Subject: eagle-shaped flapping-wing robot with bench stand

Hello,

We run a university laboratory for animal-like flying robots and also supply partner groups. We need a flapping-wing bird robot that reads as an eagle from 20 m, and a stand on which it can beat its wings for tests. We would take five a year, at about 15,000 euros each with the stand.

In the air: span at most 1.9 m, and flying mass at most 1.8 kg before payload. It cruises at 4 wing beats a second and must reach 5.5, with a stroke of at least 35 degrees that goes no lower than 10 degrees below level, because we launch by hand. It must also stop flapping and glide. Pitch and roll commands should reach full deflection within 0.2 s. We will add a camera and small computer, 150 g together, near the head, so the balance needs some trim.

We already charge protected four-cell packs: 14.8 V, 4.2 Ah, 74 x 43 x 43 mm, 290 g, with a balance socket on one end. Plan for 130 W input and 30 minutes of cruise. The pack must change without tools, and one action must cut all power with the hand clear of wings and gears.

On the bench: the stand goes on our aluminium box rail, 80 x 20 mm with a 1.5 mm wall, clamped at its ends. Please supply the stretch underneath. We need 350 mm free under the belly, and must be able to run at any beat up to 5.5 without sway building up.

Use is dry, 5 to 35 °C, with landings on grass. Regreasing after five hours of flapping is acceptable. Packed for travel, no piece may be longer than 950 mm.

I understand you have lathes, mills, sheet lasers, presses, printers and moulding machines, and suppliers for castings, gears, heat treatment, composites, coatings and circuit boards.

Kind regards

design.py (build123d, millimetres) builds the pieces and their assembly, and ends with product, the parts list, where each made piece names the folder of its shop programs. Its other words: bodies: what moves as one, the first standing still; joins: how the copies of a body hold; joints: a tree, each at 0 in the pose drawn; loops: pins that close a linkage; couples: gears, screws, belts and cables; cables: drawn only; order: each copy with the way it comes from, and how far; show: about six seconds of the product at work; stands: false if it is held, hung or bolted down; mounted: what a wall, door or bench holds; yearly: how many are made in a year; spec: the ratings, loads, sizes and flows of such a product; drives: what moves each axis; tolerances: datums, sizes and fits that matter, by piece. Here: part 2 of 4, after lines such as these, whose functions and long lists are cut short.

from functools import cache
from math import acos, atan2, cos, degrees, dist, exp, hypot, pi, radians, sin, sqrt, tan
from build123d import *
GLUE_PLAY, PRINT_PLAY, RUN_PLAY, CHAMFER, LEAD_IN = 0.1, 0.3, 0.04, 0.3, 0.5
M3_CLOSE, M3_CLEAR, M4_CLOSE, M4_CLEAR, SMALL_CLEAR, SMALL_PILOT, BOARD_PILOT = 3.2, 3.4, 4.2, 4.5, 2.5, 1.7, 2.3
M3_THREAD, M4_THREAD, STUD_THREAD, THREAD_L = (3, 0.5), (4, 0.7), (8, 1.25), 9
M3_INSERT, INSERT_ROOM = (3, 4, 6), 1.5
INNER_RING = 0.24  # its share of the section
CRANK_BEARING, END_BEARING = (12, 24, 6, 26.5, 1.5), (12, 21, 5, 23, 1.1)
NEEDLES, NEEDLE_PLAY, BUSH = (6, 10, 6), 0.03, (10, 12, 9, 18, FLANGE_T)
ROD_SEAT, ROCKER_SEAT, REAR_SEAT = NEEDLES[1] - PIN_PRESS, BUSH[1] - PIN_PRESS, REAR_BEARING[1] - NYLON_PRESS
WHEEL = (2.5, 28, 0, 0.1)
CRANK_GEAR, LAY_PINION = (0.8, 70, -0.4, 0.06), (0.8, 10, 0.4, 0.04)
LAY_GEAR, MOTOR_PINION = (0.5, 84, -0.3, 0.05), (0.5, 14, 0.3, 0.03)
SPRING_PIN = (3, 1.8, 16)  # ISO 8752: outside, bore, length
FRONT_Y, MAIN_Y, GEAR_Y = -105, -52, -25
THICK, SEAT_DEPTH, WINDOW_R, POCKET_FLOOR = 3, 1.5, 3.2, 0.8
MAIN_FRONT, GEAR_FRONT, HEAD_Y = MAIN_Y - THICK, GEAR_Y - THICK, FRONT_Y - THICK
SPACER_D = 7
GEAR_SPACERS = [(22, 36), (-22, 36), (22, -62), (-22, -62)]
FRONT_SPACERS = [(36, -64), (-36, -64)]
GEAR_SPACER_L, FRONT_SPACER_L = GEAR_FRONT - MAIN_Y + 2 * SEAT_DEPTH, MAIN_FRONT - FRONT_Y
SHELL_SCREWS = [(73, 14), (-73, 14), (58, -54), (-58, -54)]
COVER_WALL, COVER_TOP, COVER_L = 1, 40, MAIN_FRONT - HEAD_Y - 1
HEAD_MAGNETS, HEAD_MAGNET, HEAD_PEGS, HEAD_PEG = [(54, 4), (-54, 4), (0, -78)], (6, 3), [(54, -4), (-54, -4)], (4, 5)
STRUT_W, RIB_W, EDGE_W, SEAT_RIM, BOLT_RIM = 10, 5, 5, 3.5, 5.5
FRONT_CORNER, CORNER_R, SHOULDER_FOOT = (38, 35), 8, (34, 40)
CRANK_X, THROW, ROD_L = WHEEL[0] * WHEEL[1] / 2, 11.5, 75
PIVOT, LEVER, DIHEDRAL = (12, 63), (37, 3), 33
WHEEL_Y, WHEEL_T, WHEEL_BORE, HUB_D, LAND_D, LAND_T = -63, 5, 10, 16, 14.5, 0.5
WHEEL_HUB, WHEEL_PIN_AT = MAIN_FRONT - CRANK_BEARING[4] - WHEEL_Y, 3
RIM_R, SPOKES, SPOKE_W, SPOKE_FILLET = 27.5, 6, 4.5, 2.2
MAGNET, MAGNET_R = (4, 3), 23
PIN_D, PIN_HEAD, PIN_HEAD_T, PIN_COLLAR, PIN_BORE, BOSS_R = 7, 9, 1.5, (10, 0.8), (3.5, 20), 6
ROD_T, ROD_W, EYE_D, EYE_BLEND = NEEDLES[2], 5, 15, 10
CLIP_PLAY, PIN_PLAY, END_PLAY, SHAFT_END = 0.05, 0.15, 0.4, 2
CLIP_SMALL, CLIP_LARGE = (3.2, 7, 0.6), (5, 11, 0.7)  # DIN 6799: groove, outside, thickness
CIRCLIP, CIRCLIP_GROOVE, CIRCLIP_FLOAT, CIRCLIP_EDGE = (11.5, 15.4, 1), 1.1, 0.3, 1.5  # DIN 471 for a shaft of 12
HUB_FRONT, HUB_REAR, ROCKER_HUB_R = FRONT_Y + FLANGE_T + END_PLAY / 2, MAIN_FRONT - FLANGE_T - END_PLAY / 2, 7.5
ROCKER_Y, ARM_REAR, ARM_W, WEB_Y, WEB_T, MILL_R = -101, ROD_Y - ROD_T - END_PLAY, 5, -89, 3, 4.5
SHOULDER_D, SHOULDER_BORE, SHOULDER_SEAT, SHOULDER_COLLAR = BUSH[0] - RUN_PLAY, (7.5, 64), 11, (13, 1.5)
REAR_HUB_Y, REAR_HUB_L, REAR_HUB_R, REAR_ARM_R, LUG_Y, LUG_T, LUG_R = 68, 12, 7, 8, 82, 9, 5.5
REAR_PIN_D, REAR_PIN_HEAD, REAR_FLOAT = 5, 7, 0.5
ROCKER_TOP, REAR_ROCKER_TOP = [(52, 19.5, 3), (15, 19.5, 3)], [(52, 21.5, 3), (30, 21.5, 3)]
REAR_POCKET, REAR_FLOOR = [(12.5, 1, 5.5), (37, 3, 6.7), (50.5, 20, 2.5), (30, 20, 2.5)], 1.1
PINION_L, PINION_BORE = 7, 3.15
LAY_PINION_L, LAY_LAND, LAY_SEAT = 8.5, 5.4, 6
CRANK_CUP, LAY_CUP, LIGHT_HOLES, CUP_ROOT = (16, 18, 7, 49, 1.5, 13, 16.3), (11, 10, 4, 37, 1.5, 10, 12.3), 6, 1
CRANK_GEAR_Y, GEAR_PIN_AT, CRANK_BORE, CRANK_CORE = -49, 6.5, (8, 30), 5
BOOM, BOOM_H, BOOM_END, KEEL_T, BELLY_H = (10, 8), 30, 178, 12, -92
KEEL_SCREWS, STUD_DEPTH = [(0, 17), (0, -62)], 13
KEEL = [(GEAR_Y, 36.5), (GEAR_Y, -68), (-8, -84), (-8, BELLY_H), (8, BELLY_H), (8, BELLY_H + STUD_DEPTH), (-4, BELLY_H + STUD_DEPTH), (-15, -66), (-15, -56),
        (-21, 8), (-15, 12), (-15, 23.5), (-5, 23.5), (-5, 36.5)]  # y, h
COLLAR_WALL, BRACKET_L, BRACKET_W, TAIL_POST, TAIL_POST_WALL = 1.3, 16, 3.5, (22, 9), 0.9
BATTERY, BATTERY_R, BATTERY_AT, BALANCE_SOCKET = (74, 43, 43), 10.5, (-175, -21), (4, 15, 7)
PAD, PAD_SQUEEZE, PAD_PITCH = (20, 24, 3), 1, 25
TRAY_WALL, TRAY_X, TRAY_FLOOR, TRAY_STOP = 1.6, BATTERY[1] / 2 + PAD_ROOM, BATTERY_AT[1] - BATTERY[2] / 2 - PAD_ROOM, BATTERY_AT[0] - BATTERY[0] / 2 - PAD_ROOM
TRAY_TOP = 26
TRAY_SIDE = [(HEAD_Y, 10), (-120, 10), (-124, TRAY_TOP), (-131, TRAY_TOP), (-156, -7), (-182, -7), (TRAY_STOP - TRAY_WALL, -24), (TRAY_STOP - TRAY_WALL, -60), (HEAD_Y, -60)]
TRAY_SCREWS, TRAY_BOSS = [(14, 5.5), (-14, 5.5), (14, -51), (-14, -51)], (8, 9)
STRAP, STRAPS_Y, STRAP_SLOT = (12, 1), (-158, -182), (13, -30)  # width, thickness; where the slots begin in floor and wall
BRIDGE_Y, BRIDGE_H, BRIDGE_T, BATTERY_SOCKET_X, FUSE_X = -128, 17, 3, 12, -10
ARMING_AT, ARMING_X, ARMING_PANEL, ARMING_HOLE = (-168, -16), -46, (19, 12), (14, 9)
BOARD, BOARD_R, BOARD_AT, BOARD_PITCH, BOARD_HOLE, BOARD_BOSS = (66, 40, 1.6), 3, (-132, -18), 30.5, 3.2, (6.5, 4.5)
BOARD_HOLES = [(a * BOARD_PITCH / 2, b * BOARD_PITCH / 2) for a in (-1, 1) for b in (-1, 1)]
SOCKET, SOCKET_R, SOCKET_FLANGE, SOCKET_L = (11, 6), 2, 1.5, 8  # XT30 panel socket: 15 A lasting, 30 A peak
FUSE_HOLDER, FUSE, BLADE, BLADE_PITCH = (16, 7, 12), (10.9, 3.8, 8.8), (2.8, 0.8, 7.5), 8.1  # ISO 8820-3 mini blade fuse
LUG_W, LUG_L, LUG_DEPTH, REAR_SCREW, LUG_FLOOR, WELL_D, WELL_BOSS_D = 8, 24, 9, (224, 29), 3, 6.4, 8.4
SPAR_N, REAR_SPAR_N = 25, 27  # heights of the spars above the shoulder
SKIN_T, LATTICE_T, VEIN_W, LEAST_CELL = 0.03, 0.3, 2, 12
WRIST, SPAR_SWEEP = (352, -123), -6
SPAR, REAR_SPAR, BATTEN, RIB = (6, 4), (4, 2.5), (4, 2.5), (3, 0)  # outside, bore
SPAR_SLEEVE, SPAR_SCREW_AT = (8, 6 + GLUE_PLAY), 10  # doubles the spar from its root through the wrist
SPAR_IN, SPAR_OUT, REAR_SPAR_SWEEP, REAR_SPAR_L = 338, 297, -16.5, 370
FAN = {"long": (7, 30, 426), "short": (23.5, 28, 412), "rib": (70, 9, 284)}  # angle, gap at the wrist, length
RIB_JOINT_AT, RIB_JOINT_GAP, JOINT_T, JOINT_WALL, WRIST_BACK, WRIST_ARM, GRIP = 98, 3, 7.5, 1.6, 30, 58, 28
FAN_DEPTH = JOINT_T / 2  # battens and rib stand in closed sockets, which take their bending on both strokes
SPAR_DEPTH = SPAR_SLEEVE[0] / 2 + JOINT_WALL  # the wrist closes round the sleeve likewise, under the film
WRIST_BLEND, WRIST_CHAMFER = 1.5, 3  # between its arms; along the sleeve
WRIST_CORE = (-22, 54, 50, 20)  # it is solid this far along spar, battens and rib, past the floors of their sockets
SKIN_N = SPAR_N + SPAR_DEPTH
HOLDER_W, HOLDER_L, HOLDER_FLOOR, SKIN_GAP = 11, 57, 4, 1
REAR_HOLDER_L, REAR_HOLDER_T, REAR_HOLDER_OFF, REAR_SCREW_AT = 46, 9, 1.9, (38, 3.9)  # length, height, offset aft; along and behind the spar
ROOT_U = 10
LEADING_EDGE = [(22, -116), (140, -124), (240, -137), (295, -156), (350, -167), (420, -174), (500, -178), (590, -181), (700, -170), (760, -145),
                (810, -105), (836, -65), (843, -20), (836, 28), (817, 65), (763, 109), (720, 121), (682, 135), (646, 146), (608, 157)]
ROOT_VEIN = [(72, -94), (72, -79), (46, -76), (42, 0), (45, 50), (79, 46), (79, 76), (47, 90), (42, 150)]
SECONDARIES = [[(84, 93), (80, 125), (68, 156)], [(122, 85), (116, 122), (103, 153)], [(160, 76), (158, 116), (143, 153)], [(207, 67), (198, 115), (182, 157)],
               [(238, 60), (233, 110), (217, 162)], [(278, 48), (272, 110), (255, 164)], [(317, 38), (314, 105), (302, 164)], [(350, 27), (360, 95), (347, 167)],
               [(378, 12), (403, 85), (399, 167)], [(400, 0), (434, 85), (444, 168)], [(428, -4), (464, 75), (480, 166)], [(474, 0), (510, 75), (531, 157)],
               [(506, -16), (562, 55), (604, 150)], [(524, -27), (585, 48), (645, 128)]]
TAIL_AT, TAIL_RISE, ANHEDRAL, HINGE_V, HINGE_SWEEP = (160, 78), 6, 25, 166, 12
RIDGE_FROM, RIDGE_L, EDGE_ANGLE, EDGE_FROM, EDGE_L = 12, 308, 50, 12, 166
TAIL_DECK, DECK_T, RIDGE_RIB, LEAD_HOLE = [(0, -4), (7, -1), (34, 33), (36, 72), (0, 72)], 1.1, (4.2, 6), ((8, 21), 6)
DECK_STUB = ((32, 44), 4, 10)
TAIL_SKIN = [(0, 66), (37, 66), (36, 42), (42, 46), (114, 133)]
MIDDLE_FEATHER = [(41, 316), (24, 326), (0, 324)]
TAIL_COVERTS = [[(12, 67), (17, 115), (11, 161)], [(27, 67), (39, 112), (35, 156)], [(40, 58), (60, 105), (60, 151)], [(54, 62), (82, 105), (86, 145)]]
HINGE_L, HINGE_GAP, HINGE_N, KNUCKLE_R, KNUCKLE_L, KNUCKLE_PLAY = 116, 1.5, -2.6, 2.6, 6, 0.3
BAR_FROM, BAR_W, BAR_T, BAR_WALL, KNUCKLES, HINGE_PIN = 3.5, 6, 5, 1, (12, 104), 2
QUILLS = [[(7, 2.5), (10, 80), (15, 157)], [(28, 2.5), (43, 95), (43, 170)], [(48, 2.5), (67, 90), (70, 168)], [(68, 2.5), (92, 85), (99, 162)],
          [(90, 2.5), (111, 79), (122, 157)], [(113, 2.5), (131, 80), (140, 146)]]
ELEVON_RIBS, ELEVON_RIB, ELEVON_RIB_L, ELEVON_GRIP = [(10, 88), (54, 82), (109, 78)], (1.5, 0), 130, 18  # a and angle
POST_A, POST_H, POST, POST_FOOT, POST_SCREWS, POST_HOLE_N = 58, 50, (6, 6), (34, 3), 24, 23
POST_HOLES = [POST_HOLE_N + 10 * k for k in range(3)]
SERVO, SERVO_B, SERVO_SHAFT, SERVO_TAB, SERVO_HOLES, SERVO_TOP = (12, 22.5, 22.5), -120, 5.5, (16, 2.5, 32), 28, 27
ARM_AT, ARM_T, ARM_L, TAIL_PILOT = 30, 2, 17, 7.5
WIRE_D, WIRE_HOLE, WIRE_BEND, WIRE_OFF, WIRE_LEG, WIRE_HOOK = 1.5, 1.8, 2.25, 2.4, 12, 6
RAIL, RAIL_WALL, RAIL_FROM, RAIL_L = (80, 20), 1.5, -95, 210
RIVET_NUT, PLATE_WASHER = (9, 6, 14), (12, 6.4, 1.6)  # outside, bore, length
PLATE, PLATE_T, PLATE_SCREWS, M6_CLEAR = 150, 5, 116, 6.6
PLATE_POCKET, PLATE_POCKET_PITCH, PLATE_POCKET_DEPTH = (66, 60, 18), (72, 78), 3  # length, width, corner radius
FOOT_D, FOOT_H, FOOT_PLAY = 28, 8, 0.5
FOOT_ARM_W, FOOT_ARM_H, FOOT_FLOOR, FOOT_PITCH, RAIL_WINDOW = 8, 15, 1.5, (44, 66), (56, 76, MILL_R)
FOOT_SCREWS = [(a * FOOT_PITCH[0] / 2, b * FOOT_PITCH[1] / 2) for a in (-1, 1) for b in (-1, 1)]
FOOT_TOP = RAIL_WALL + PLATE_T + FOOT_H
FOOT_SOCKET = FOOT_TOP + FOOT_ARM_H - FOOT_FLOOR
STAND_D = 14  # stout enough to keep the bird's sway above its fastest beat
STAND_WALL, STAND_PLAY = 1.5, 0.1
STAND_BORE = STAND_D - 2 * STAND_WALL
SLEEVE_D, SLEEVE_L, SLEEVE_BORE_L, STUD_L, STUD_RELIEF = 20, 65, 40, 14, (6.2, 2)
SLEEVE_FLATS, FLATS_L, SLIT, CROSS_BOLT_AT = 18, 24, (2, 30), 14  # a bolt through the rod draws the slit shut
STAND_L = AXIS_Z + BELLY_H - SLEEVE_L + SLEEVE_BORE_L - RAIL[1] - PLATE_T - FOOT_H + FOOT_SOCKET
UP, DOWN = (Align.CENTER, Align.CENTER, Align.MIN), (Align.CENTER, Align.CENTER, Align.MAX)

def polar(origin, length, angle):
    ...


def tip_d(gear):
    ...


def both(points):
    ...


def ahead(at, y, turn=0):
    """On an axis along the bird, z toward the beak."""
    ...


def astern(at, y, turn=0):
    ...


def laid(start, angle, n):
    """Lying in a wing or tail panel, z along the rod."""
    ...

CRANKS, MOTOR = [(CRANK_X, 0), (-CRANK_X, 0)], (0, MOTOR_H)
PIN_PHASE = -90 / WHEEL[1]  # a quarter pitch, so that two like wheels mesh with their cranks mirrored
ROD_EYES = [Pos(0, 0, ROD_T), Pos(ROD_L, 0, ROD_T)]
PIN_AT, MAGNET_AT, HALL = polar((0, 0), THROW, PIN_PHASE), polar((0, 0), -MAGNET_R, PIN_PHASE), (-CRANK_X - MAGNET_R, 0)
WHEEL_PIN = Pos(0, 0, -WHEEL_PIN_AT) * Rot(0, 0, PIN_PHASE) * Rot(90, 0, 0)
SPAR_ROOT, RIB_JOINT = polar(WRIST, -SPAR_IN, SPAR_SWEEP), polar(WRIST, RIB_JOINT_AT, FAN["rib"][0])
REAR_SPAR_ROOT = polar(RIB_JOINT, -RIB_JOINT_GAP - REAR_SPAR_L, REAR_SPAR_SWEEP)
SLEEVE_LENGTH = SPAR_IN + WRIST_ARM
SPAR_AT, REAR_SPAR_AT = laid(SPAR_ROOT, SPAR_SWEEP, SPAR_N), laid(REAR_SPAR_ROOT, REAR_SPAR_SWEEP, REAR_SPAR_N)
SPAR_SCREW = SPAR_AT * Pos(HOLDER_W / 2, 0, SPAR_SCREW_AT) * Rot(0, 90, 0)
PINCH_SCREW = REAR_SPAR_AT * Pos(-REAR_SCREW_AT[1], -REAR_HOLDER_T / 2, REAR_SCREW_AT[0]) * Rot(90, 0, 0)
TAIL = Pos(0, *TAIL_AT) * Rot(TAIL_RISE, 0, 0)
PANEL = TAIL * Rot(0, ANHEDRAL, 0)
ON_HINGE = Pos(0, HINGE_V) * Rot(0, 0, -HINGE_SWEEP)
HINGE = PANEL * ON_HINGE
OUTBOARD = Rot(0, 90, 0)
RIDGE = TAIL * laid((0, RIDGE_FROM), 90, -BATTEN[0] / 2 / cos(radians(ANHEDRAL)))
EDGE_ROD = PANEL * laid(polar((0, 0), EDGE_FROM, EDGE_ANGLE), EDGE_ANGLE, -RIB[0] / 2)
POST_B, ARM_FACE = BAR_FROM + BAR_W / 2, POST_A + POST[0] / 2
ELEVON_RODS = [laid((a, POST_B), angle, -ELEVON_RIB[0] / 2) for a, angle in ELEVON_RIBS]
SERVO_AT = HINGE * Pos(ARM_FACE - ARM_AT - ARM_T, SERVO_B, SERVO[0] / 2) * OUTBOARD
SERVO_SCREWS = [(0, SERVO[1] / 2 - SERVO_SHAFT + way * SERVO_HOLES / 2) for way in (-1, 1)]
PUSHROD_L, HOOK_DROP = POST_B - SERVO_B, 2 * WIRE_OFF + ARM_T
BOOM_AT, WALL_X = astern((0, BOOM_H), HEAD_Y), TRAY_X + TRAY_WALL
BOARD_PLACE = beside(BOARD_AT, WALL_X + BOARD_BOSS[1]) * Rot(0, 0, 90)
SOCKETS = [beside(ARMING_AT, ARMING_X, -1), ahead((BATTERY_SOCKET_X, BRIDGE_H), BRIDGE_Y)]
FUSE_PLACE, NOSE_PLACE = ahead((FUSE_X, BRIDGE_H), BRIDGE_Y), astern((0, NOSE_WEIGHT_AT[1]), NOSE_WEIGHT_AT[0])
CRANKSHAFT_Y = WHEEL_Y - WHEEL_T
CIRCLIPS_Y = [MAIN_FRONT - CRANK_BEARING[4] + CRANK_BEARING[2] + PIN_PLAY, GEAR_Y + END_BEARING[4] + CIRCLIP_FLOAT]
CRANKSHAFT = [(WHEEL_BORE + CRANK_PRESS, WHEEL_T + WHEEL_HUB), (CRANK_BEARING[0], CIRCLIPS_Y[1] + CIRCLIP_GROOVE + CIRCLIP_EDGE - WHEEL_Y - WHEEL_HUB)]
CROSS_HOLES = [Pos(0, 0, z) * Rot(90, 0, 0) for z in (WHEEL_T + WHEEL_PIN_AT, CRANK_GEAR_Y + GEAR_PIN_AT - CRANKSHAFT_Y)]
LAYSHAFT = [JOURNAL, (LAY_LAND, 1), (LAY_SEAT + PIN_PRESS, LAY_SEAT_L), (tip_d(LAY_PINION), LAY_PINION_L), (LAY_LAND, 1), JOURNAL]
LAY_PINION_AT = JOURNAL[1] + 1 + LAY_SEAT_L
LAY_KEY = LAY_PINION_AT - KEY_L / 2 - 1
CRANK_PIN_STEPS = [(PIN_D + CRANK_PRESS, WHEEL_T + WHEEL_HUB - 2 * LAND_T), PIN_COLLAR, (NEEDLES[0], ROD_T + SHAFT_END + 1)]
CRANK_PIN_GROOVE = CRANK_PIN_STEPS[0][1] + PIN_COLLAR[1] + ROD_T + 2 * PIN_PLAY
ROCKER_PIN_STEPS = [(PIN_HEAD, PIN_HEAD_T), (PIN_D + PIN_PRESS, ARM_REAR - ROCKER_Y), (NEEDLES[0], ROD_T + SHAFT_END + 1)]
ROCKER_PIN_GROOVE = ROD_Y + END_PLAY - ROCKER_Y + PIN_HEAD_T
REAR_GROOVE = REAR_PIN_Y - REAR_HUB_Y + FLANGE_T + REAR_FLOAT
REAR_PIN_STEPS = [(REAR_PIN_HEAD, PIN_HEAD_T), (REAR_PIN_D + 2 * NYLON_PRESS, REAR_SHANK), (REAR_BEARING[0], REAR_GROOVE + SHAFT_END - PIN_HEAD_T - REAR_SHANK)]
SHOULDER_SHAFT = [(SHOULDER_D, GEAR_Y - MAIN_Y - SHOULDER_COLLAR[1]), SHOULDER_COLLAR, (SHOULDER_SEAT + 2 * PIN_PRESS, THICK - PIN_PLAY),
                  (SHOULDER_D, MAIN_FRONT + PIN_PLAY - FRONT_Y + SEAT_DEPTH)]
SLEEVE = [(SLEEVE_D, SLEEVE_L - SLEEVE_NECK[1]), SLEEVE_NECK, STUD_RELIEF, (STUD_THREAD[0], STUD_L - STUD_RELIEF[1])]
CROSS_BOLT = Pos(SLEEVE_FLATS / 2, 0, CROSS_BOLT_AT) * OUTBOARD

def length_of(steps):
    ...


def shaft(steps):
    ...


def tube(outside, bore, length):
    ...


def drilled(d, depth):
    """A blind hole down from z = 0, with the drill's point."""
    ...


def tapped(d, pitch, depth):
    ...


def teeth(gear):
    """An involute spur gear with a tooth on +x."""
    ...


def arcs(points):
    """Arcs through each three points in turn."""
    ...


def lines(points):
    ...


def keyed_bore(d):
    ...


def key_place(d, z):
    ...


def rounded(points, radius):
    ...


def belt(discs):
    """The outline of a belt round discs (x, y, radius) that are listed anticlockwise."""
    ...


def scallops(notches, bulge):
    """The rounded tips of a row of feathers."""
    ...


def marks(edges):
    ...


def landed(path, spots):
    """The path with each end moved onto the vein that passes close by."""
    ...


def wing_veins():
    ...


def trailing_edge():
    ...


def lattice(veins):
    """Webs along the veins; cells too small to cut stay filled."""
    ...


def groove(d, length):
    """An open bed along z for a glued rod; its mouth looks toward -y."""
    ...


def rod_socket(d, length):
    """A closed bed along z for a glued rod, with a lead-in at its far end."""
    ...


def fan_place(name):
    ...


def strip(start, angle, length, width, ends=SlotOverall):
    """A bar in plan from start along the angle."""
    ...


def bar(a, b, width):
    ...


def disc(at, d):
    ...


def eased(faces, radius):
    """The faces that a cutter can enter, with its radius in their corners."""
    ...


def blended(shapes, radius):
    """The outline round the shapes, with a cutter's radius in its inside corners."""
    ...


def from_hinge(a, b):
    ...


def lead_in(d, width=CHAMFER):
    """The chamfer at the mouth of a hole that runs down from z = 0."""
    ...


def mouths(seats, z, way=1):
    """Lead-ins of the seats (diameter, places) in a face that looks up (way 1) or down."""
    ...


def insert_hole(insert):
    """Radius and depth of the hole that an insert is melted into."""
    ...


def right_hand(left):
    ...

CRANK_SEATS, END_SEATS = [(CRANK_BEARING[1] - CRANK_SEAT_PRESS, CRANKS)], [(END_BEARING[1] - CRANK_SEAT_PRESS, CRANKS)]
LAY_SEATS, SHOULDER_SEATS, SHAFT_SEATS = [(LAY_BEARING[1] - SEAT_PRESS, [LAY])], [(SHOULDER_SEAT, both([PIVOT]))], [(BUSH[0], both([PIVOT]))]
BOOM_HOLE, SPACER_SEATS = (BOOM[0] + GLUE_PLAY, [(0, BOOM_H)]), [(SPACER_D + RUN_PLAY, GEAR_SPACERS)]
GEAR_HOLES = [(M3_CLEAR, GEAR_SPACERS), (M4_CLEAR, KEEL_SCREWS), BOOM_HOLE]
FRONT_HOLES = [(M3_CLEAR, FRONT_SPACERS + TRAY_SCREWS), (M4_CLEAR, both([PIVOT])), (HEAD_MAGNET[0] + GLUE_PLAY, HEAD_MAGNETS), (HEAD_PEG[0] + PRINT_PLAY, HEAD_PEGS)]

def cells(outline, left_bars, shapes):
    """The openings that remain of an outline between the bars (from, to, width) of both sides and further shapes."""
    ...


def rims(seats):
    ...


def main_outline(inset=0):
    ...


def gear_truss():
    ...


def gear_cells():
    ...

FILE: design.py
def make_gear_plate():
    # Carries the rear bearings, the tails of the shoulder shafts and the keel
    with BuildPart() as plate:
        with BuildSketch():
            add(blended(gear_truss(), WINDOW_R))
            add(gear_cells(), mode=Mode.SUBTRACT)
        extrude(amount=THICK)
        for d, places in GEAR_HOLES + END_SEATS + LAY_SEATS + SHAFT_SEATS:
            with Locations(*places):
                Hole(d / 2)
        with Locations(*[(*at, THICK) for at in GEAR_SPACERS]):
            Hole(SPACER_SEATS[0][0] / 2, SEAT_DEPTH)
        add(mouths(LAY_SEATS + SHAFT_SEATS + SPACER_SEATS, THICK) + mouths(END_SEATS, 0, -1), mode=Mode.SUBTRACT)
    return plate.part


def front_outline(inset=0):
    left = [(*FRONT_SPACERS[0], BOLT_RIM), (*HEAD_PEGS[0], BOLT_RIM), (*HEAD_MAGNETS[0], BOLT_RIM), (*FRONT_CORNER, CORNER_R), (*PIVOT, CORNER_R)]
    return belt([(x, y, r - inset) for x, y, r in [(*HEAD_MAGNETS[2], BOLT_RIM), *left, *[(-x, y, r) for x, y, r in left[::-1]]]])


def front_cells():
    bars = [(PIVOT, TRAY_SCREWS[0], RIB_W), ((0, PIVOT[1]), PIVOT, 2 * CORNER_R), *[((0, h), (HEAD_MAGNETS[0][0], h), RIB_W + 2) for _, h in TRAY_SCREWS[::2]]]
    shapes = [*rims(SHAFT_SEATS), *[disc(place, 2 * BOLT_RIM) for place in FRONT_SPACERS + HEAD_MAGNETS + HEAD_PEGS]]
    return cells(front_outline(EDGE_W), bars, shapes)


def make_front_plate():
    with BuildPart() as plate:
        with BuildSketch():
            add(front_outline())
            add(front_cells(), mode=Mode.SUBTRACT)
        extrude(amount=THICK)
        for d, places in FRONT_HOLES:
            with Locations(*places):
                Hole(d / 2)
        with Locations(*both([PIVOT])):
            Hole(BUSH[0] / 2, SEAT_DEPTH)
        add(mouths(SHAFT_SEATS, 0, -1), mode=Mode.SUBTRACT)
    return plate.part


def make_bay_cover():
    # Keeps fingers off the crank wheels. It slides on over the front plate, and its lugs lie under the heads of the shells' screws
    with BuildPart() as cover:
        with BuildSketch():
            add(main_outline())
        extrude(amount=COVER_L)
        # The top stays open for rods and rockers
        with Locations((0, COVER_TOP)):
            Box(200, 100, 2 * COVER_L + 2, align=(Align.CENTER, Align.MIN, Align.CENTER), mode=Mode.SUBTRACT)
        with BuildSketch(Plane.XY.offset(COVER_WALL)):
            add(main_outline(COVER_WALL))
        extrude(amount=COVER_L - 2 * COVER_WALL, mode=Mode.SUBTRACT)
        # The lugs pass the wheels on their way
        with BuildSketch():
            add(main_outline(COVER_WALL))
            add([disc(screw, 2 * BOLT_RIM) for screw in SHELL_SCREWS], mode=Mode.SUBTRACT)
            add([disc(crank, tip_d(WHEEL) + 1) for crank in CRANKS])
        extrude(amount=COVER_WALL, mode=Mode.SUBTRACT)
        # A lip closes the gap round the front plate; screws and key pass through its holes
        with BuildSketch(Plane.XY.offset(COVER_L - COVER_WALL)):
            add(front_outline(-1))
        extrude(amount=COVER_WALL, mode=Mode.SUBTRACT)
        with Locations(*SHELL_SCREWS):
            Hole(M3_CLEAR / 2)
        with Locations(*[(*screw, COVER_L) for screw in SHELL_SCREWS]):
            Hole(WELL_D / 2, 2 * COVER_WALL)
    return cover.part


def keel_outline():
    return blended(rounded(KEEL, 0), WINDOW_R)


def make_keel():
    # Holds the tail boom and the M8 socket of the stand
    with BuildPart() as keel:
        extrude(Plane.YZ * keel_outline(), KEEL_T / 2, both=True)
        with Locations(astern((0, BOOM_H), KEEL[-1][0])):
            CounterSinkHole(BOOM_HOLE[0] / 2, BOOM_HOLE[0] / 2 + CHAMFER, counter_sink_angle=90)
        with Locations(*[ahead(screw, GEAR_Y) for screw in KEEL_SCREWS]):
            Hole(M4_THREAD[0] / 2, 2 * THREAD_L)
        with Locations(Pos(0, 0, BELLY_H) * Rot(180, 0, 0)):
            Hole(STUD_THREAD[0] / 2, STUD_DEPTH + 2)
    return keel.part


def spacer(length):
    with BuildPart() as part:
        add(shaft([(SPACER_D, length)]))
        with Locations(Rot(180, 0, 0), Pos(0, 0, length)):
            add(tapped(*M3_THREAD, THREAD_L), mode=Mode.SUBTRACT)
    return part.part


def make_gear_spacer():
    return spacer(GEAR_SPACER_L)


def make_front_spacer():
    return spacer(FRONT_SPACER_L)


def boom_collar(start, length):
    """A collar from y = start aft that is glued on the tail boom, and the boom's room in it."""
    place, bore = ahead((0, BOOM_H), start), BOOM[0] + PRINT_PLAY
    return place * Pos(0, 0, -length) * tube(bore + 2 * COLLAR_WALL, 0, length), place * (Pos(0, 0, -length) * tube(bore, 0, length) + lead_in(bore, LEAD_IN))


def make_rear_bracket():
    collar, room = boom_collar(LUG_Y + LUG_T - BRACKET_L, BRACKET_L)
    with BuildPart() as bracket:
        with BuildSketch(Plane(ahead((0, 0), LUG_Y + LUG_T))):
            add([shape for pivot in both([PIVOT]) for shape in (disc(pivot, 2 * LUG_R), bar((pivot[0] / 4, BOOM_H), pivot, BRACKET_W))])
            add(bar(*both([PIVOT]), BRACKET_W))
        extrude(amount=LUG_T)
        add(collar)
        add(room, mode=Mode.SUBTRACT)
        with Locations(*[astern(at, LUG_Y + LUG_T) for at in both([PIVOT])]):
            CounterSinkHole(REAR_PIN_D / 2, REAR_PIN_D / 2 + CHAMFER, counter_sink_angle=90)
    return bracket.part


def trough(grown, top):
    """The section of the battery's bed, grown outward from its inside."""
    with BuildSketch() as sketch:
        with Locations((0, TRAY_FLOOR - grown)):
            Rectangle(2 * (TRAY_X + grown), top - TRAY_FLOOR + grown, align=(Align.CENTER, Align.MIN))
        fillet(sketch.vertices().group_by(Axis.Y)[0], BATTERY_R + grown)
    return sketch.sketch


def panel_window(size):
    with BuildSketch() as sketch:
        RectangleRounded(size[0] + PRINT_PLAY - GLUE_PLAY, size[1] + PRINT_PLAY - GLUE_PLAY, SOCKET_R)
    return sketch.sketch


def make_battery_tray():
    # An open trough on the front plate; its walls carry the boards and sockets
    face = ahead((0, 0), HEAD_Y)
    with BuildPart() as tray:
        extrude(face * trough(TRAY_WALL, TRAY_TOP), HEAD_Y - TRAY_STOP + TRAY_WALL)
        extrude(Plane.YZ * rounded(TRAY_SIDE, 0), WALL_X, both=True, mode=Mode.INTERSECT)
        with Locations(*[BOARD_PLACE * Pos(hole) for hole in BOARD_HOLES]):
            Cylinder(BOARD_BOSS[0] / 2, BOARD_BOSS[1] + 4, align=DOWN)
            Hole(BOARD_PILOT / 2, BOARD_BOSS[1] + 5)
        extrude(face * trough(0, TRAY_TOP), HEAD_Y - TRAY_STOP, mode=Mode.SUBTRACT)
        with Locations(*[(way * (STRAP_SLOT[0] + WALL_X), y, STRAP_SLOT[1]) for way in (1, -1) for y in STRAPS_Y]):
            Box(2 * WALL_X, STRAP[0] + 1, BATTERY[2], align=DOWN, mode=Mode.SUBTRACT)
        # Four lugs take the screws from the front plate
        for x, h in TRAY_SCREWS:
            root = (WALL_X * x / abs(x), h) if h > 0 else (0.8 * x, TRAY_FLOOR - 0.5)
            extrude(face * (disc((x, h), TRAY_BOSS[0]) + bar((x, h), root, TRAY_BOSS[0] if h > 0 else RIB_W) - trough(0, 0)), TRAY_BOSS[1])
        with Locations(*[astern(screw, HEAD_Y) for screw in TRAY_SCREWS]):
            Hole(*insert_hole(M3_INSERT))
        # A bridge behind the pack holds its socket and the fuse
        with BuildSketch(Plane(ahead((0, BRIDGE_H), BRIDGE_Y))):
            Rectangle(2 * WALL_X, 2 * (TRAY_TOP - BRIDGE_H))
        extrude(amount=-BRIDGE_T)
        # A bracket holds the arming socket behind the right cheek
        with Locations(SOCKETS[0]):
            Box(*ARMING_PANEL, -ARMING_X - WALL_X, align=DOWN)
            with Locations((TRAY_WALL, -TRAY_WALL, -TRAY_WALL)):
                Box(*ARMING_PANEL, -ARMING_X - WALL_X - TRAY_WALL, align=DOWN, mode=Mode.SUBTRACT)
        for place, size in ((SOCKETS[0], SOCKET), (SOCKETS[1], SOCKET), (FUSE_PLACE, FUSE_HOLDER)):
            extrude(place * panel_window(size), -BRIDGE_T, mode=Mode.SUBTRACT)
    return tray.part


def make_foam_pad():
    with BuildPart() as pad:
        with BuildSketch():
            RectangleRounded(*PAD[:2], 2)
        extrude(amount=PAD[2])
    return pad.part


def make_control_board():
    with BuildPart() as board:
        with BuildSketch():
            RectangleRounded(*BOARD[:2], BOARD_R)
        extrude(amount=BOARD[2])
        with Locations(*BOARD_HOLES):
            Hole(BOARD_HOLE / 2)
    return board.part


# ---------------------------------------------------------------- drive
def crank_web():
    return belt([(0, 0, HUB_D / 2), (*PIN_AT, BOSS_R)])


def wheel_windows():
    with BuildSketch() as sketch:
        Circle(RIM_R)
        Circle(HUB_D / 2 + 2, mode=Mode.SUBTRACT)
        with PolarLocations(RIM_R / 2, SPOKES, PIN_PHASE):
            Rectangle(RIM_R + 2, SPOKE_W, mode=Mode.SUBTRACT)
        with Locations(Rot(0, 0, PIN_PHASE)):
            Rectangle(2 * RIM_R + 2, 2 * BOSS_R + 1, mode=Mode.SUBTRACT)
    return eased(sketch.faces(), SPOKE_FILLET)


def make_crank_wheel():
    with BuildPart() as wheel:
        extrude(teeth(WHEEL), WHEEL_T)
        extrude(crank_web(), WHEEL_HUB - LAND_T, dir=(0, 0, -1))
        Cylinder(LAND_D / 2, WHEEL_HUB, align=DOWN)
        extrude(wheel_windows(), WHEEL_T, dir=(0, 0, 1), mode=Mode.SUBTRACT)
        for d, places in ((WHEEL_BORE, [(0, 0)]), (PIN_D, [PIN_AT]), (MAGNET[0] + GLUE_PLAY, [MAGNET_AT])):
            with Locations(*places):
                Hole(d / 2)
        add(mouths([(PIN_D, [PIN_AT])], WHEEL_T) + mouths([(WHEEL_BORE, [(0, 0)])], -WHEEL_HUB, -1), mode=Mode.SUBTRACT)
        with Locations(WHEEL_PIN):
            Hole(SPRING_PIN[0] / 2)
    return wheel.part


def cup_gear(gear, cup, bore):
    """A gear with its hub on z = 0, and a recess in the far face."""
    hub, length, width, rim, web, hole, circle = cup
    with BuildPart() as part:
        Cylinder(hub / 2, length, align=UP)
        extrude(Plane.XY.offset(length - width) * teeth(gear), width)
        with Locations((0, 0, length)):
            Hole(rim / 2, width - web)
        fillet([part.edges().filter_by(lambda edge: abs(edge.length - pi * d) < 0.1).sort_by(Axis.Z)[end] for d, end in ((rim, 0), (hub, -1))], CUP_ROOT)
        with PolarLocations(circle, LIGHT_HOLES):
            Hole(hole / 2)
        extrude(bore, length, mode=Mode.SUBTRACT)
    return part.part


def make_crank_gear():
    with BuildPart() as gear:
        add(cup_gear(CRANK_GEAR, CRANK_CUP, disc((0, 0), CRANK_BEARING[0])))
        add(Rot(180, 0, 0) * lead_in(CRANK_BEARING[0]), mode=Mode.SUBTRACT)
        with Locations(Pos(0, 0, GEAR_PIN_AT) * Rot(90, 0, 0)):
            Hole(SPRING_PIN[0] / 2)
    return gear.part


def make_lay_gear():
    with BuildPart() as gear:
        add(cup_gear(LAY_GEAR, LAY_CUP, keyed_bore(LAY_SEAT)))
        add(Rot(180, 0, 0) * lead_in(LAY_SEAT), mode=Mode.SUBTRACT)
    return gear.part


def make_motor_pinion():
    with BuildPart() as pinion:
        extrude(teeth(MOTOR_PINION), PINION_L)
        Hole(PINION_BORE / 2)
        add(Rot(180, 0, 0) * lead_in(PINION_BORE), mode=Mode.SUBTRACT)
    return pinion.part


def make_layshaft():
    with BuildPart() as part:
        add(shaft(LAYSHAFT))
        with BuildSketch(Plane.XY.offset(LAY_PINION_AT)):
            Circle(tip_d(LAY_PINION))
            add(teeth(LAY_PINION), mode=Mode.SUBTRACT)
        extrude(amount=LAY_PINION_L, mode=Mode.SUBTRACT)
        add(key_place(LAY_SEAT, LAY_KEY) * make_key(), mode=Mode.SUBTRACT)
    return part.part


def make_crankshaft():
    # The cross holes lie square to the throw, on the neutral axis of the rod's pull
    with BuildPart() as part:
        add(shaft(CRANKSHAFT))
        for y in CIRCLIPS_Y:
            add(Pos(0, 0, y - CRANKSHAFT_Y) * tube(LAND_D, CIRCLIP[0], CIRCLIP_GROOVE), mode=Mode.SUBTRACT)
        add(Pos(0, 0, length_of(CRANKSHAFT)) * drilled(*CRANK_BORE), mode=Mode.SUBTRACT)
        Hole(CRANK_CORE / 2)
        with Locations(*CROSS_HOLES):
            Hole(SPRING_PIN[0] / 2)
    return part.part


def grooved_pin(steps, groove, clip):
    with BuildPart() as pin:
        add(shaft(steps))
        add(Pos(0, 0, groove) * tube(PIN_HEAD, clip[0], clip[2] + CLIP_PLAY), mode=Mode.SUBTRACT)
    return pin.part


def make_crank_pin():
    return grooved_pin(CRANK_PIN_STEPS, CRANK_PIN_GROOVE, CLIP_LARGE)


def make_rocker_pin():
    with BuildPart() as pin:
        add(grooved_pin(ROCKER_PIN_STEPS, ROCKER_PIN_GROOVE, CLIP_LARGE))
        add(Rot(180, 0, 0) * drilled(*PIN_BORE), mode=Mode.SUBTRACT)
    return pin.part


def make_rear_pin():
    return grooved_pin(REAR_PIN_STEPS, REAR_GROOVE, CLIP_SMALL)


def make_connecting_rod():
    with BuildPart() as rod:
        with BuildSketch() as outline:
            Rectangle(ROD_L, ROD_W, align=(Align.MIN, Align.CENTER))
            with Locations((0, 0), (ROD_L, 0)):
                Circle(EYE_D / 2)
            fillet([v for v in outline.vertices() if abs(abs(v.Y) - ROD_W / 2) < 0.01], EYE_BLEND)
        extrude(amount=ROD_T)
        with Locations(*ROD_EYES):
            CounterSinkHole(ROD_SEAT / 2, ROD_SEAT / 2 + CHAMFER, counter_sink_angle=90)
    return rod.part


def make_shoulder_shaft():
    # Pressed into the main plate up to its collar, and borne by all three plates
    with BuildPart() as part:
        add(shaft(SHOULDER_SHAFT))
        add(Rot(180, 0, 0) * drilled(*SHOULDER_BORE), mode=Mode.SUBTRACT)
        add(Pos(0, 0, length_of(SHOULDER_SHAFT)) * tapped(*M4_THREAD, THREAD_L), mode=Mode.SUBTRACT)
    return part.part


# ---------------------------------------------------------------- wing
def holder_plan():
    return strip(polar(SPAR_ROOT, -HOLDER_FLOOR, SPAR_SWEEP), SPAR_SWEEP, HOLDER_L, HOLDER_W, Rectangle)


def rocker_layers():
    """The outlines of hub, arm and web as seen from the front, each with the y of its front and rear face."""
    hub, under = disc((0, 0), 2 * ROCKER_HUB_R), SPAR_N - HOLDER_W / 2
    arm = blended([hub, disc(LEVER, 2 * BOSS_R), bar((0, 0), LEVER, ARM_W)], MILL_R)
    web = blended([belt([(0, 0, ROCKER_HUB_R), (*LEVER, BOSS_R), *ROCKER_TOP]), strip((ROCKER_TOP[1][0], under + 1), 0, HOLDER_L - 5, 2, Rectangle)], MILL_R)
    web &= strip((0, under), -90, 2 * under, 4 * HOLDER_L, Rectangle)
    return [(hub, HUB_FRONT, HUB_REAR), (arm, ROCKER_Y, ARM_REAR), (web, WEB_Y - WEB_T, WEB_Y)]

def make_left_rocker():
    # The rod pulls between the hub's two bushes. The spar plugs into the holder and is held by a cross screw
    mouth, socket = SPAR_AT * Pos(0, 0, HOLDER_L - HOLDER_FLOOR), SPAR_SLEEVE[0] + RUN_PLAY
    with BuildPart() as rocker:
        for outline, front, rear in rocker_layers():
            extrude(ahead((0, 0), rear) * outline, rear - front, dir=(0, -1, 0))
        extrude(Plane.XY.offset(SPAR_N) * holder_plan(), HOLDER_W / 2, both=True)
        with Locations(mouth):
            CounterSinkHole(socket / 2, socket / 2 + LEAD_IN, HOLDER_L - HOLDER_FLOOR + LEAD_IN, 90)
        with Locations(SPAR_SCREW):
            Hole(M3_CLOSE / 2, HOLDER_W + 1)
        with Locations(ahead((0, 0), HUB_FRONT), astern((0, 0), HUB_REAR)):
            CounterSinkHole(ROCKER_SEAT / 2, ROCKER_SEAT / 2 + CHAMFER, counter_sink_angle=90)
        with Locations(ahead(LEVER, ROCKER_Y)):
            CounterSinkHole(PIN_D / 2, PIN_D / 2 + CHAMFER, counter_sink_angle=90)
    return rocker.part


def make_right_rocker():
    return right_hand(make_left_rocker())


def make_left_rear_rocker():
    # The rear spar slips from behind between two jaws, which a screw pinches on it
    rear, slot = ahead((0, 0), REAR_HUB_Y + REAR_HUB_L), REAR_SPAR[0] + GLUE_PLAY
    with BuildPart() as rocker:
        extrude(rear * belt([(0, 0, REAR_HUB_R), (*LEVER, REAR_ARM_R), *REAR_ROCKER_TOP]), REAR_HUB_L)
        # The arm is hollowed from behind
        extrude(rear * belt(REAR_POCKET), REAR_HUB_L - REAR_FLOOR, mode=Mode.SUBTRACT)
        with BuildSketch(Plane(REAR_SPAR_AT * Pos(0, 0, -1))) as jaws:
            with Locations((-REAR_HOLDER_OFF, 0)):
                RectangleRounded(HOLDER_W, REAR_HOLDER_T, 1.5)
            Circle(slot / 2, mode=Mode.SUBTRACT)
            Rectangle(HOLDER_W, slot, align=(Align.MAX, Align.CENTER), mode=Mode.SUBTRACT)
            chamfer([v for v in jaws.vertices().group_by(Axis.X)[0] if abs(v.Y) < slot / 2 + GLUE_PLAY], LEAD_IN)
        extrude(amount=REAR_HOLDER_L - 1)
        with Locations(PINCH_SCREW):
            Hole(M3_CLOSE / 2, REAR_HOLDER_T + 1)
        with Locations(ahead((0, 0), REAR_HUB_Y), astern((0, 0), REAR_HUB_Y + REAR_HUB_L)):
            CounterSinkHole(REAR_SEAT / 2, REAR_SEAT / 2 + CHAMFER, counter_sink_angle=90)
    return rocker.part


def make_right_rear_rocker():
    return right_hand(make_left_rear_rocker())


def make_left_wrist():
    # It slides on over the spar until its shoulder meets the sleeve's end
    arms = [(polar(WRIST, -WRIST_BACK, SPAR_SWEEP), SPAR_SWEEP, WRIST_BACK + WRIST_ARM + JOINT_WALL, SPAR_SLEEVE), (WRIST, FAN["long"][0], WRIST_ARM, BATTEN),
            (WRIST, FAN["short"][0], WRIST_ARM, BATTEN), (WRIST, FAN["rib"][0], FAN["rib"][1] + GRIP, RIB)]
    core = [polar(WRIST, reach, angle) for reach, (_, angle, *_) in zip(WRIST_CORE, arms)]
    top, plans = Plane.XY.offset(SKIN_N), [strip(start, angle, length, rod[0] + 2 * JOINT_WALL, Rectangle) for start, angle, length, rod in arms]
    with BuildPart() as wrist:
        extrude(top * plans[0], -2 * SPAR_DEPTH)
        extrude(top * blended([*plans, rounded(core, 0)], WRIST_BLEND), JOINT_T, dir=(0, 0, -1))
        chamfer(wrist.edges().sort_by(SortBy.LENGTH)[-3:], WRIST_CHAMFER)
        add(SPAR_AT * Pos(0, 0, SLEEVE_LENGTH) * Rot(180, 0, 0) * rod_socket(SPAR_SLEEVE[0], WRIST_BACK + WRIST_ARM), mode=Mode.SUBTRACT)
        add(SPAR_AT * tube(SPAR[0] + PRINT_PLAY, 0, SPAR_IN + SPAR_OUT), mode=Mode.SUBTRACT)
        for name, (_, _, length, rod) in zip(FAN, arms[1:]):
            add(fan_place(name) * rod_socket(rod[0], length - FAN[name][1]), mode=Mode.SUBTRACT)
    return wrist.part


def make_right_wrist():
    return right_hand(make_left_wrist())


def make_left_rib_joint():
    angle = FAN["rib"][0]
    with BuildPart() as joint:
        with BuildSketch(Plane.XY.offset(SKIN_N)):
            add(strip(polar(RIB_JOINT, -GRIP / 2, angle), angle, GRIP, RIB[0] + 2 * JOINT_WALL, Rectangle))
            add(strip(polar(RIB_JOINT, -GRIP, REAR_SPAR_SWEEP), REAR_SPAR_SWEEP, GRIP, REAR_SPAR[0] + 2 * JOINT_WALL, Rectangle))
        extrude(amount=-JOINT_T)
        add(laid(polar(RIB_JOINT, GRIP / 2, angle), angle + 180, SKIN_N - FAN_DEPTH) * rod_socket(RIB[0], GRIP), mode=Mode.SUBTRACT)
        add(REAR_SPAR_AT * groove(REAR_SPAR[0], REAR_SPAR_L), mode=Mode.SUBTRACT)
    return joint.part


def make_right_rib_joint():
    return right_hand(make_left_rib_joint())


def make_wing_skin():
    edge = trailing_edge()[:-1]
    root = [ROOT_VEIN[-1], (ROOT_U + 6, 140), (ROOT_U, 100), (ROOT_U, -108), LEADING_EDGE[0]]
    with BuildPart() as film:
        with BuildSketch():
            add(Face(Wire([Edge.make_spline([Vector(p) for p in LEADING_EDGE]), *lines([LEADING_EDGE[-1], SECONDARIES[-2][-1]]), *edge, *lines(root)])))
            # Notches clear the two holders as the wing is pushed in along its spar
            add(strip(polar(SPAR_ROOT, -30, SPAR_SWEEP), SPAR_SWEEP, 30 + HOLDER_L - HOLDER_FLOOR + SKIN_GAP, HOLDER_W + 2 * SKIN_GAP, Rectangle), mode=Mode.SUBTRACT)
            end = polar(REAR_SPAR_ROOT, REAR_HOLDER_L - 2 + SKIN_GAP, REAR_SPAR_SWEEP)
            front, back = (polar(end, REAR_HOLDER_OFF + way * (HOLDER_W / 2 + SKIN_GAP), REAR_SPAR_SWEEP + 90) for way in (-1, 1))
            add(rounded([front, back, polar(back, -80, REAR_SPAR_SWEEP), polar(front, -80, SPAR_SWEEP)], 0), mode=Mode.SUBTRACT)
        extrude(amount=SKIN_T, dir=(0, 0, 1))
    return film.part


def make_wing_lattice():
    with BuildPart() as part:
        extrude(lattice(wing_veins()), LATTICE_T, dir=(0, 0, 1))
    return part.part


# ---------------------------------------------------------------- tail
def roof(half):
    """The left half of a tail piece, cut at the middle plane and mirrored."""
    with BuildPart() as part:
        add(half)
        split(bisect_by=Plane.YZ)
        mirror(about=Plane.YZ)
    return part.part


def make_tail_root():
    collar, room = boom_collar(BOOM_END - TAIL_POST[0], TAIL_POST[0])
    with BuildPart() as half:
        extrude(PANEL * rounded(TAIL_DECK, 0), -DECK_T)
        extrude(PANEL * strip((0, 0), EDGE_ANGLE, EDGE_FROM + GRIP + 2, RIB[0] + 2 * JOINT_WALL, Rectangle), -RIB[0] - JOINT_WALL)
        extrude(PANEL * rounded([TAIL_DECK[0], (RIDGE_RIB[0], TAIL_DECK[0][1]), (RIDGE_RIB[0], TAIL_DECK[-1][1]), TAIL_DECK[-1]], 0), -RIDGE_RIB[1])
        with Locations(PANEL * Pos(LEAD_HOLE[0])):
            Hole(LEAD_HOLE[1] / 2, 2 * DECK_T)
        with Locations(PANEL * Pos(DECK_STUB[0])):
            Cylinder(DECK_STUB[1] / 2, DECK_STUB[2], align=DOWN)
        # Two posts take the screws of the servo's tabs
        for _, b in SERVO_SCREWS:
            with Locations(SERVO_AT * Pos(1, b, SERVO_TAB[0])):
                Box(SERVO[0], SERVO_HOLES - SERVO[1] - 0.4, TAIL_PILOT + 1, align=DOWN)
                with Locations((-1, 0)):
                    Hole(SMALL_PILOT / 2, TAIL_PILOT)
        add(EDGE_ROD * groove(RIB[0], EDGE_L), mode=Mode.SUBTRACT)
    # A hollow post stands on the tail boom; its powder runs out through the collar
    with BuildPart() as post:
        for inset, mode in ((0, Mode.ADD), (TAIL_POST_WALL, Mode.SUBTRACT)):
            with BuildSketch(Plane.XY.offset(BOOM_H)):
                with Locations((0, BOOM_END - TAIL_POST[0] / 2)):
                    SlotOverall(TAIL_POST[0] - 2 * inset, TAIL_POST[1] - 2 * inset, 90)
            extrude(amount=TAIL_AT[1] - BOOM_H - 2.5 - 4 * inset, mode=mode)
    with BuildPart() as root:
        add(roof(half.part))
        add(post.part)
        add(collar)
        add(room, mode=Mode.SUBTRACT)
        add(Pos(0, BOOM_END - TAIL_POST[0] / 2, BOOM_H) * tube(LEAD_HOLE[1], 0, BOOM[0]), mode=Mode.SUBTRACT)
        add(RIDGE * groove(BATTEN[0], RIDGE_L), mode=Mode.SUBTRACT)
    return root.part


def knuckle(a, way):
    """A hinge lug from a outward, on the bar ahead of the hinge (way -1) or behind it."""
    with BuildPart() as part:
        with BuildSketch(Plane.YZ.offset(a)):
            with Locations((0, HINGE_N)):
                Circle(KNUCKLE_R)
            with Locations((way * (BAR_FROM + 1) / 2, -BAR_T / 2)):
                Rectangle(BAR_FROM + 1, BAR_T)
        extrude(amount=KNUCKLE_L)
    return part.part


def pin_way(knuckles):
    """The bore of the hinge pin, with a lead-in at the outer face of each knuckle."""
    d = HINGE_PIN + PRINT_PLAY
    return [Pos(0, 0, HINGE_N) * OUTBOARD * shape for shape in (Pos(0, 0, knuckles[0]) * tube(d, 0, HINGE_L), *[Pos(0, 0, a + KNUCKLE_L) * lead_in(d, LEAD_IN) for a in knuckles])]


def make_hinge_bar():
    with BuildPart() as half:
        with Locations((-5, -BAR_FROM)):
            Box(HINGE_L + 8, BAR_W, BAR_T, align=(Align.MIN, Align.MAX, Align.MAX))
        # The bar is a channel between its knuckles
        with Locations((KNUCKLES[0] + KNUCKLE_L + 1, -POST_B, -BAR_WALL)):
            Box(KNUCKLES[1] - KNUCKLES[0] - KNUCKLE_L - 2, BAR_W - 2 * BAR_WALL, BAR_T, align=(Align.MIN, Align.CENTER, Align.MAX), mode=Mode.SUBTRACT)
        add([knuckle(a, -1) for a in KNUCKLES])
        add(pin_way(KNUCKLES), mode=Mode.SUBTRACT)
        # An arm grips the edge rod, whose end sets the bar's place
        arm = strip(polar((0, 0), EDGE_FROM + EDGE_L - GRIP, EDGE_ANGLE), EDGE_ANGLE, GRIP + 1, RIB[0] + 2 * JOINT_WALL, Rectangle)
        extrude(ON_HINGE.inverse() * arm, -BAR_T)
        add(HINGE.inverse() * EDGE_ROD * groove(RIB[0], EDGE_L), mode=Mode.SUBTRACT)
    with BuildPart() as part:
        add(roof(HINGE * half.part))
        with Locations(TAIL * Pos(0, HINGE_V - POST_B, -2)):
            Box(BATTEN[0] + 2 * JOINT_WALL, BAR_W, 5.5, align=DOWN)
        add(RIDGE * groove(BATTEN[0], RIDGE_L), mode=Mode.SUBTRACT)
    return part.part


def tail_outline():
    inner, tip = QUILLS[0][0][0] - 3, MIDDLE_FEATHER[0]
    return [*TAIL_SKIN, from_hinge(HINGE_L + 1, -HINGE_GAP), from_hinge(inner, -HINGE_GAP), tip]


def make_tail_skin():
    outline = tail_outline()
    with BuildPart() as film:
        extrude(Face(Wire(lines([MIDDLE_FEATHER[-1], *outline]) + arcs(MIDDLE_FEATHER))), SKIN_T, dir=(0, 0, 1))
    return film.part


def make_tail_lattice():
    ridge, edge = VEIN_W / 2 + 0.2, polar((0, 0), 58, EDGE_ANGLE)
    frame = lines([(ridge, 323), (ridge, 67), (38, 67), edge, polar((0, 0), EDGE_FROM + EDGE_L - 2, EDGE_ANGLE)])
    frame += lines([(ridge, 175), (MIDDLE_FEATHER[0][0] - 2, MIDDLE_FEATHER[0][1])]) + arcs([(MIDDLE_FEATHER[0][0] - 2, MIDDLE_FEATHER[0][1]), (23, 324), (ridge, 323)])
    tips = [(ridge, 157), *[(u, v - 9) for _, _, (u, v) in TAIL_COVERTS], polar((0, 0), 158, EDGE_ANGLE)]
    spots = marks(frame)
    coverts = [edge for path, tip in zip(TAIL_COVERTS, tips[1:]) for edge in arcs(landed([*path[:2], tip], spots))]
    with BuildPart() as part:
        extrude(lattice(frame + coverts + scallops(tips, 0.2)), LATTICE_T, dir=(0, 0, 1))
    return part.part


def post_gap():
    return strip((POST_A - POST_FOOT[0] / 2 - 0.5, POST_B - 2), 0, POST_FOOT[0] + 1, BAR_W + 5, Rectangle)


def elevon_edge():
    return scallops([quill[-1] for quill in QUILLS], 0.2)


def make_elevon_skin():
    with BuildPart() as film:
        with BuildSketch():
            add(Face(Wire(arcs(QUILLS[0]) + elevon_edge() + arcs(QUILLS[-1]) + lines([QUILLS[0][0], QUILLS[-1][0]]))))
            add(post_gap(), mode=Mode.SUBTRACT)
        extrude(amount=SKIN_T, dir=(0, 0, 1))
    return film.part


def make_elevon_lattice():
    b = BAR_FROM + BAR_W + 3
    quills = [[(quill[0][0] + (quill[1][0] - quill[0][0]) * b / quill[1][1], b), *quill[1:]] for quill in QUILLS]
    with BuildPart() as part:
        extrude(lattice([*lines([quills[0][0], quills[-1][0]]), *[arcs(quill)[0] for quill in quills], *elevon_edge()]), LATTICE_T, dir=(0, 0, 1))
    return part.part


def make_left_elevon_frame():
    first, last = QUILLS[0][0][0], QUILLS[-1][0][0]
    knuckles = (KNUCKLES[0] + KNUCKLE_L + KNUCKLE_PLAY, KNUCKLES[1] - KNUCKLE_L - KNUCKLE_PLAY)
    with BuildPart() as frame:
        with Locations((first, BAR_FROM)):
            Box(last - first, BAR_W, BAR_T, align=(Align.MIN, Align.MIN, Align.MAX))
        add([knuckle(a, 1) for a in knuckles])
        for a, angle in ELEVON_RIBS:
            extrude(strip((a, POST_B), angle, ELEVON_GRIP, ELEVON_RIB[0] + 2 * JOINT_WALL, Rectangle), 1 - BAR_T)
        add([place * groove(ELEVON_RIB[0], ELEVON_RIB_L) for place in ELEVON_RODS], mode=Mode.SUBTRACT)
        add(pin_way(knuckles), mode=Mode.SUBTRACT)
        with Locations((POST_A, POST_B)), GridLocations(POST_SCREWS, 0, 2, 1):
            Cylinder(BAR_W / 2 - 0.2, TAIL_PILOT, align=DOWN)
            Hole(SMALL_PILOT / 2)
    return frame.part


def make_right_elevon_frame():
    return right_hand(make_left_elevon_frame())


def make_elevon_post():
    with BuildPart() as post:
        with BuildSketch():
            SlotOverall(POST_FOOT[0], POST[1])
        extrude(amount=POST_FOOT[1])
        with BuildSketch(Plane.XZ) as side:
            Polygon(*both([(POST[0] / 2 + 4, POST_FOOT[1]), (POST[0] / 2, POST_FOOT[1] + 5), (POST[0] / 2, POST_H)]), align=None)
            fillet(side.vertices().group_by(Axis.Y)[-1], 1.5)
        extrude(amount=POST[1] / 2, both=True)
        with GridLocations(POST_SCREWS, 0, 2, 1):
            Hole(SMALL_CLEAR / 2)
        with Locations(*[Pos(0, 0, height) * OUTBOARD for height in POST_HOLES]):
            Hole(WIRE_HOLE / 2)
    return post.part


def make_pushrod():
    # A Z-bend hooks it into the servo's arm, and a snap keeper holds its leg in the post
    with BuildPart() as rod:
        with BuildLine(Plane.YZ):
            FilletPolyline((-WIRE_HOOK, -HOOK_DROP), (0, -HOOK_DROP), (0, 0), (PUSHROD_L, 0), (PUSHROD_L, -WIRE_LEG), radius=WIRE_BEND)
        with BuildSketch(Plane.XY.offset(-WIRE_LEG)):
            with Locations((0, PUSHROD_L)):
                Circle(WIRE_D / 2)
        sweep()
    return rod.part


# ---------------------------------------------------------------- stand
def rail_window():
    """The foot's way in through the bottom wall"""
    with BuildSketch() as sketch:
        RectangleRounded(*RAIL_WINDOW)
    return sketch.sketch


def make_stand_rail():
    # The stretch of the bench's test rail that lies under the plate
    with BuildPart() as rail:
        with BuildSketch(Plane.YZ.offset(RAIL_FROM)):
            with Locations((0, RAIL[1] / 2)):
                Rectangle(*RAIL)
                Rectangle(RAIL[0] - 2 * RAIL_WALL, RAIL[1] - 2 * RAIL_WALL, mode=Mode.SUBTRACT)
        extrude(amount=RAIL_L)
        with Locations((0, 0, RAIL[1])), GridLocations(PLATE_SCREWS, 0, 2, 1):
            Hole(RIVET_NUT[0] / 2, RAIL_WALL)
        with Locations((0, 0, RAIL[1])):
            Hole((FOOT_D + FOOT_PLAY) / 2, RAIL_WALL)
            with Locations(*FOOT_SCREWS):
                Hole(M4_CLEAR / 2, RAIL_WALL)
        extrude(rail_window(), RAIL_WALL, mode=Mode.SUBTRACT)
    return rail.part


def plate_pockets():
    """They clear the heads of the foot's screws and lighten the plate"""
    with BuildSketch() as sketch:
        with GridLocations(*PLATE_POCKET_PITCH, 2, 2):
            RectangleRounded(*PLATE_POCKET)
    return sketch.sketch


def make_stand_plate():
    with BuildPart() as plate:
        with BuildSketch():
            RectangleRounded(PLATE, PLATE, 2)
        extrude(amount=PLATE_T)
        with GridLocations(PLATE_SCREWS, 0, 2, 1):
            Hole(M6_CLEAR / 2)
        Hole((FOOT_D + FOOT_PLAY) / 2)
        extrude(plate_pockets(), PLATE_POCKET_DEPTH, mode=Mode.SUBTRACT)
    return plate.part


def foot_outline():
    arms = [shape for screw in FOOT_SCREWS for shape in (bar((0, 0), screw, FOOT_ARM_W), disc(screw, FOOT_ARM_W))]
    return blended([disc((0, 0), FOOT_D), *arms], MILL_R)


def make_stand_foot():
    # The arms bear under the rail's top wall at z = 0; the boss rises through wall and plate, and holds the rod two diameters deep
    with BuildPart() as foot:
        extrude(foot_outline(), FOOT_ARM_H, dir=(0, 0, -1))
        Cylinder(FOOT_D / 2, FOOT_TOP, align=UP)
        chamfer(foot.edges().sort_by(Axis.Z)[-1], LEAD_IN)
        with Locations((0, 0, FOOT_TOP)):
            CounterBoreHole(STAND_BORE / 2, (STAND_D + STAND_PLAY) / 2, FOOT_SOCKET)
            add(lead_in(STAND_D + STAND_PLAY, LEAD_IN), mode=Mode.SUBTRACT)
        with Locations(*FOOT_SCREWS):
            add(tapped(*M4_THREAD, THREAD_L), mode=Mode.SUBTRACT)
    return foot.part


def make_stand_rod():
    with BuildPart() as rod:
        add(tube(STAND_D, STAND_BORE, STAND_L))
        with Locations(Pos(0, 0, STAND_L - SLEEVE_BORE_L) * CROSS_BOLT):
            Hole(M4_CLOSE / 2)
    return rod.part


def make_stand_sleeve():
    # The flats seat the cross bolt and take the spanner that tightens the stud in the keel
    with BuildPart() as sleeve:
        add(shaft(SLEEVE))
        add(Rot(180, 0, 0) * (drilled(STAND_D + STAND_PLAY, SLEEVE_BORE_L) + lead_in(STAND_D + STAND_PLAY, LEAD_IN)), mode=Mode.SUBTRACT)
        with BuildSketch(Plane.XZ):
            with GridLocations(SLEEVE_FLATS + 2 * WINDOW_R, 0, 2, 1):
                SlotOverall(2 * FLATS_L, 2 * WINDOW_R, 90)
        extrude(amount=SLEEVE_D, both=True, mode=Mode.SUBTRACT)
        with BuildSketch(Plane.XZ):
            SlotOverall(2 * SLIT[1], SLIT[0], 90)
        extrude(amount=-SLEEVE_D, mode=Mode.SUBTRACT)
        with Locations(CROSS_BOLT):
            Hole(M4_CLOSE / 2)
    return sleeve.part


# ---------------------------------------------------------------- bought parts
def make_inner_ring(bearing):
    bore, outside, width, *_ = bearing
    with BuildPart() as ring:
        add(tube(bore + INNER_RING * (outside - bore), bore, width))
        chamfer([edge for edge in ring.edges().filter_by(GeomType.CIRCLE) if edge.radius < bore / 2 + 0.1], 0.15)
    return ring.part


def make_outer_ring(bearing):
    """The flange lies on z = 0, the body below it in its seat."""
    bore, outside, width, flange, flange_t = bearing
    with BuildPart() as ring:
        Cylinder(flange / 2, flange_t, align=UP)
        Cylinder(outside / 2, width - flange_t, align=DOWN)
        Hole((bore + INNER_RING * (outside - bore)) / 2 + 0.03)
        with Locations((0, 0, flange_t), (0, 0, flange_t - width)):
            Hole(outside / 2 - 0.16 * (outside - bore) + 0.2, 0.3)
    return ring.part


def make_screw(kind, length):
    """A button or pan head screw."""
    d, head, height, key = kind
    with BuildPart() as screw:
        with BuildSketch(Plane.XZ):
            with BuildLine():
                Polyline((head / 5, height), (0, height), (0, -length), (0.38 * d, -length), (d / 2, 0.12 * d - length), (d / 2, 0), (head / 2, 0), (head / 2, 0.15 * height))
                RadiusArc((head / 2, 0.15 * height), (head / 5, height), -head / 2)
            make_face()
        revolve(axis=Axis.Z)
        with BuildSketch(Plane.XY.offset(height)):
            RegularPolygon(key / 2, 6, major_radius=False)
        extrude(amount=-0.6 * height, mode=Mode.SUBTRACT)
    return screw.part


def make_bush():
    """The flange lies on z = 0, the body below it in its seat."""
    bore, outside, length, flange, flange_t = BUSH
    with BuildPart() as bush:
        Cylinder(flange / 2, flange_t, align=UP)
        Cylinder(outside / 2, length - flange_t, align=DOWN)
        Hole(bore / 2)
    return bush.part


def make_insert(size):
    with BuildPart() as insert:
        Cylinder(size[1] / 2, size[2], align=DOWN)
        Hole(size[0] / 2)
    return insert.part


def make_lock_nut(size):
    d, across, hexagon, height = size
    with BuildPart() as nut:
        with BuildSketch():
            RegularPolygon(across / 2, 6, major_radius=False)
        extrude(amount=hexagon)
        Cylinder(0.47 * across, height, align=UP)
        Hole(d / 2)
    return nut.part


def make_clip(clip):
    slot, outside, thickness = clip
    with BuildPart() as part:
        add(tube(outside, slot, thickness))
        Box(outside, 0.85 * slot, 2 * thickness, align=(Align.MIN, Align.CENTER, Align.CENTER), mode=Mode.SUBTRACT)
    return part.part


def make_circlip():
    groove, outside, thickness = CIRCLIP
    with BuildPart() as clip:
        add(tube(outside, groove, thickness))
        Box(outside, 2, 2 * thickness, align=(Align.MIN, Align.CENTER, Align.CENTER), mode=Mode.SUBTRACT)
    return clip.part


def make_spar_tube(rod, length):
    """A carbon tube with the hole for the cross screw."""
    with BuildPart() as part:
        add(tube(*rod, length))
        with Locations(SPAR_AT.inverse() * SPAR_SCREW):
            Hole(M3_CLOSE / 2)
    return part.part
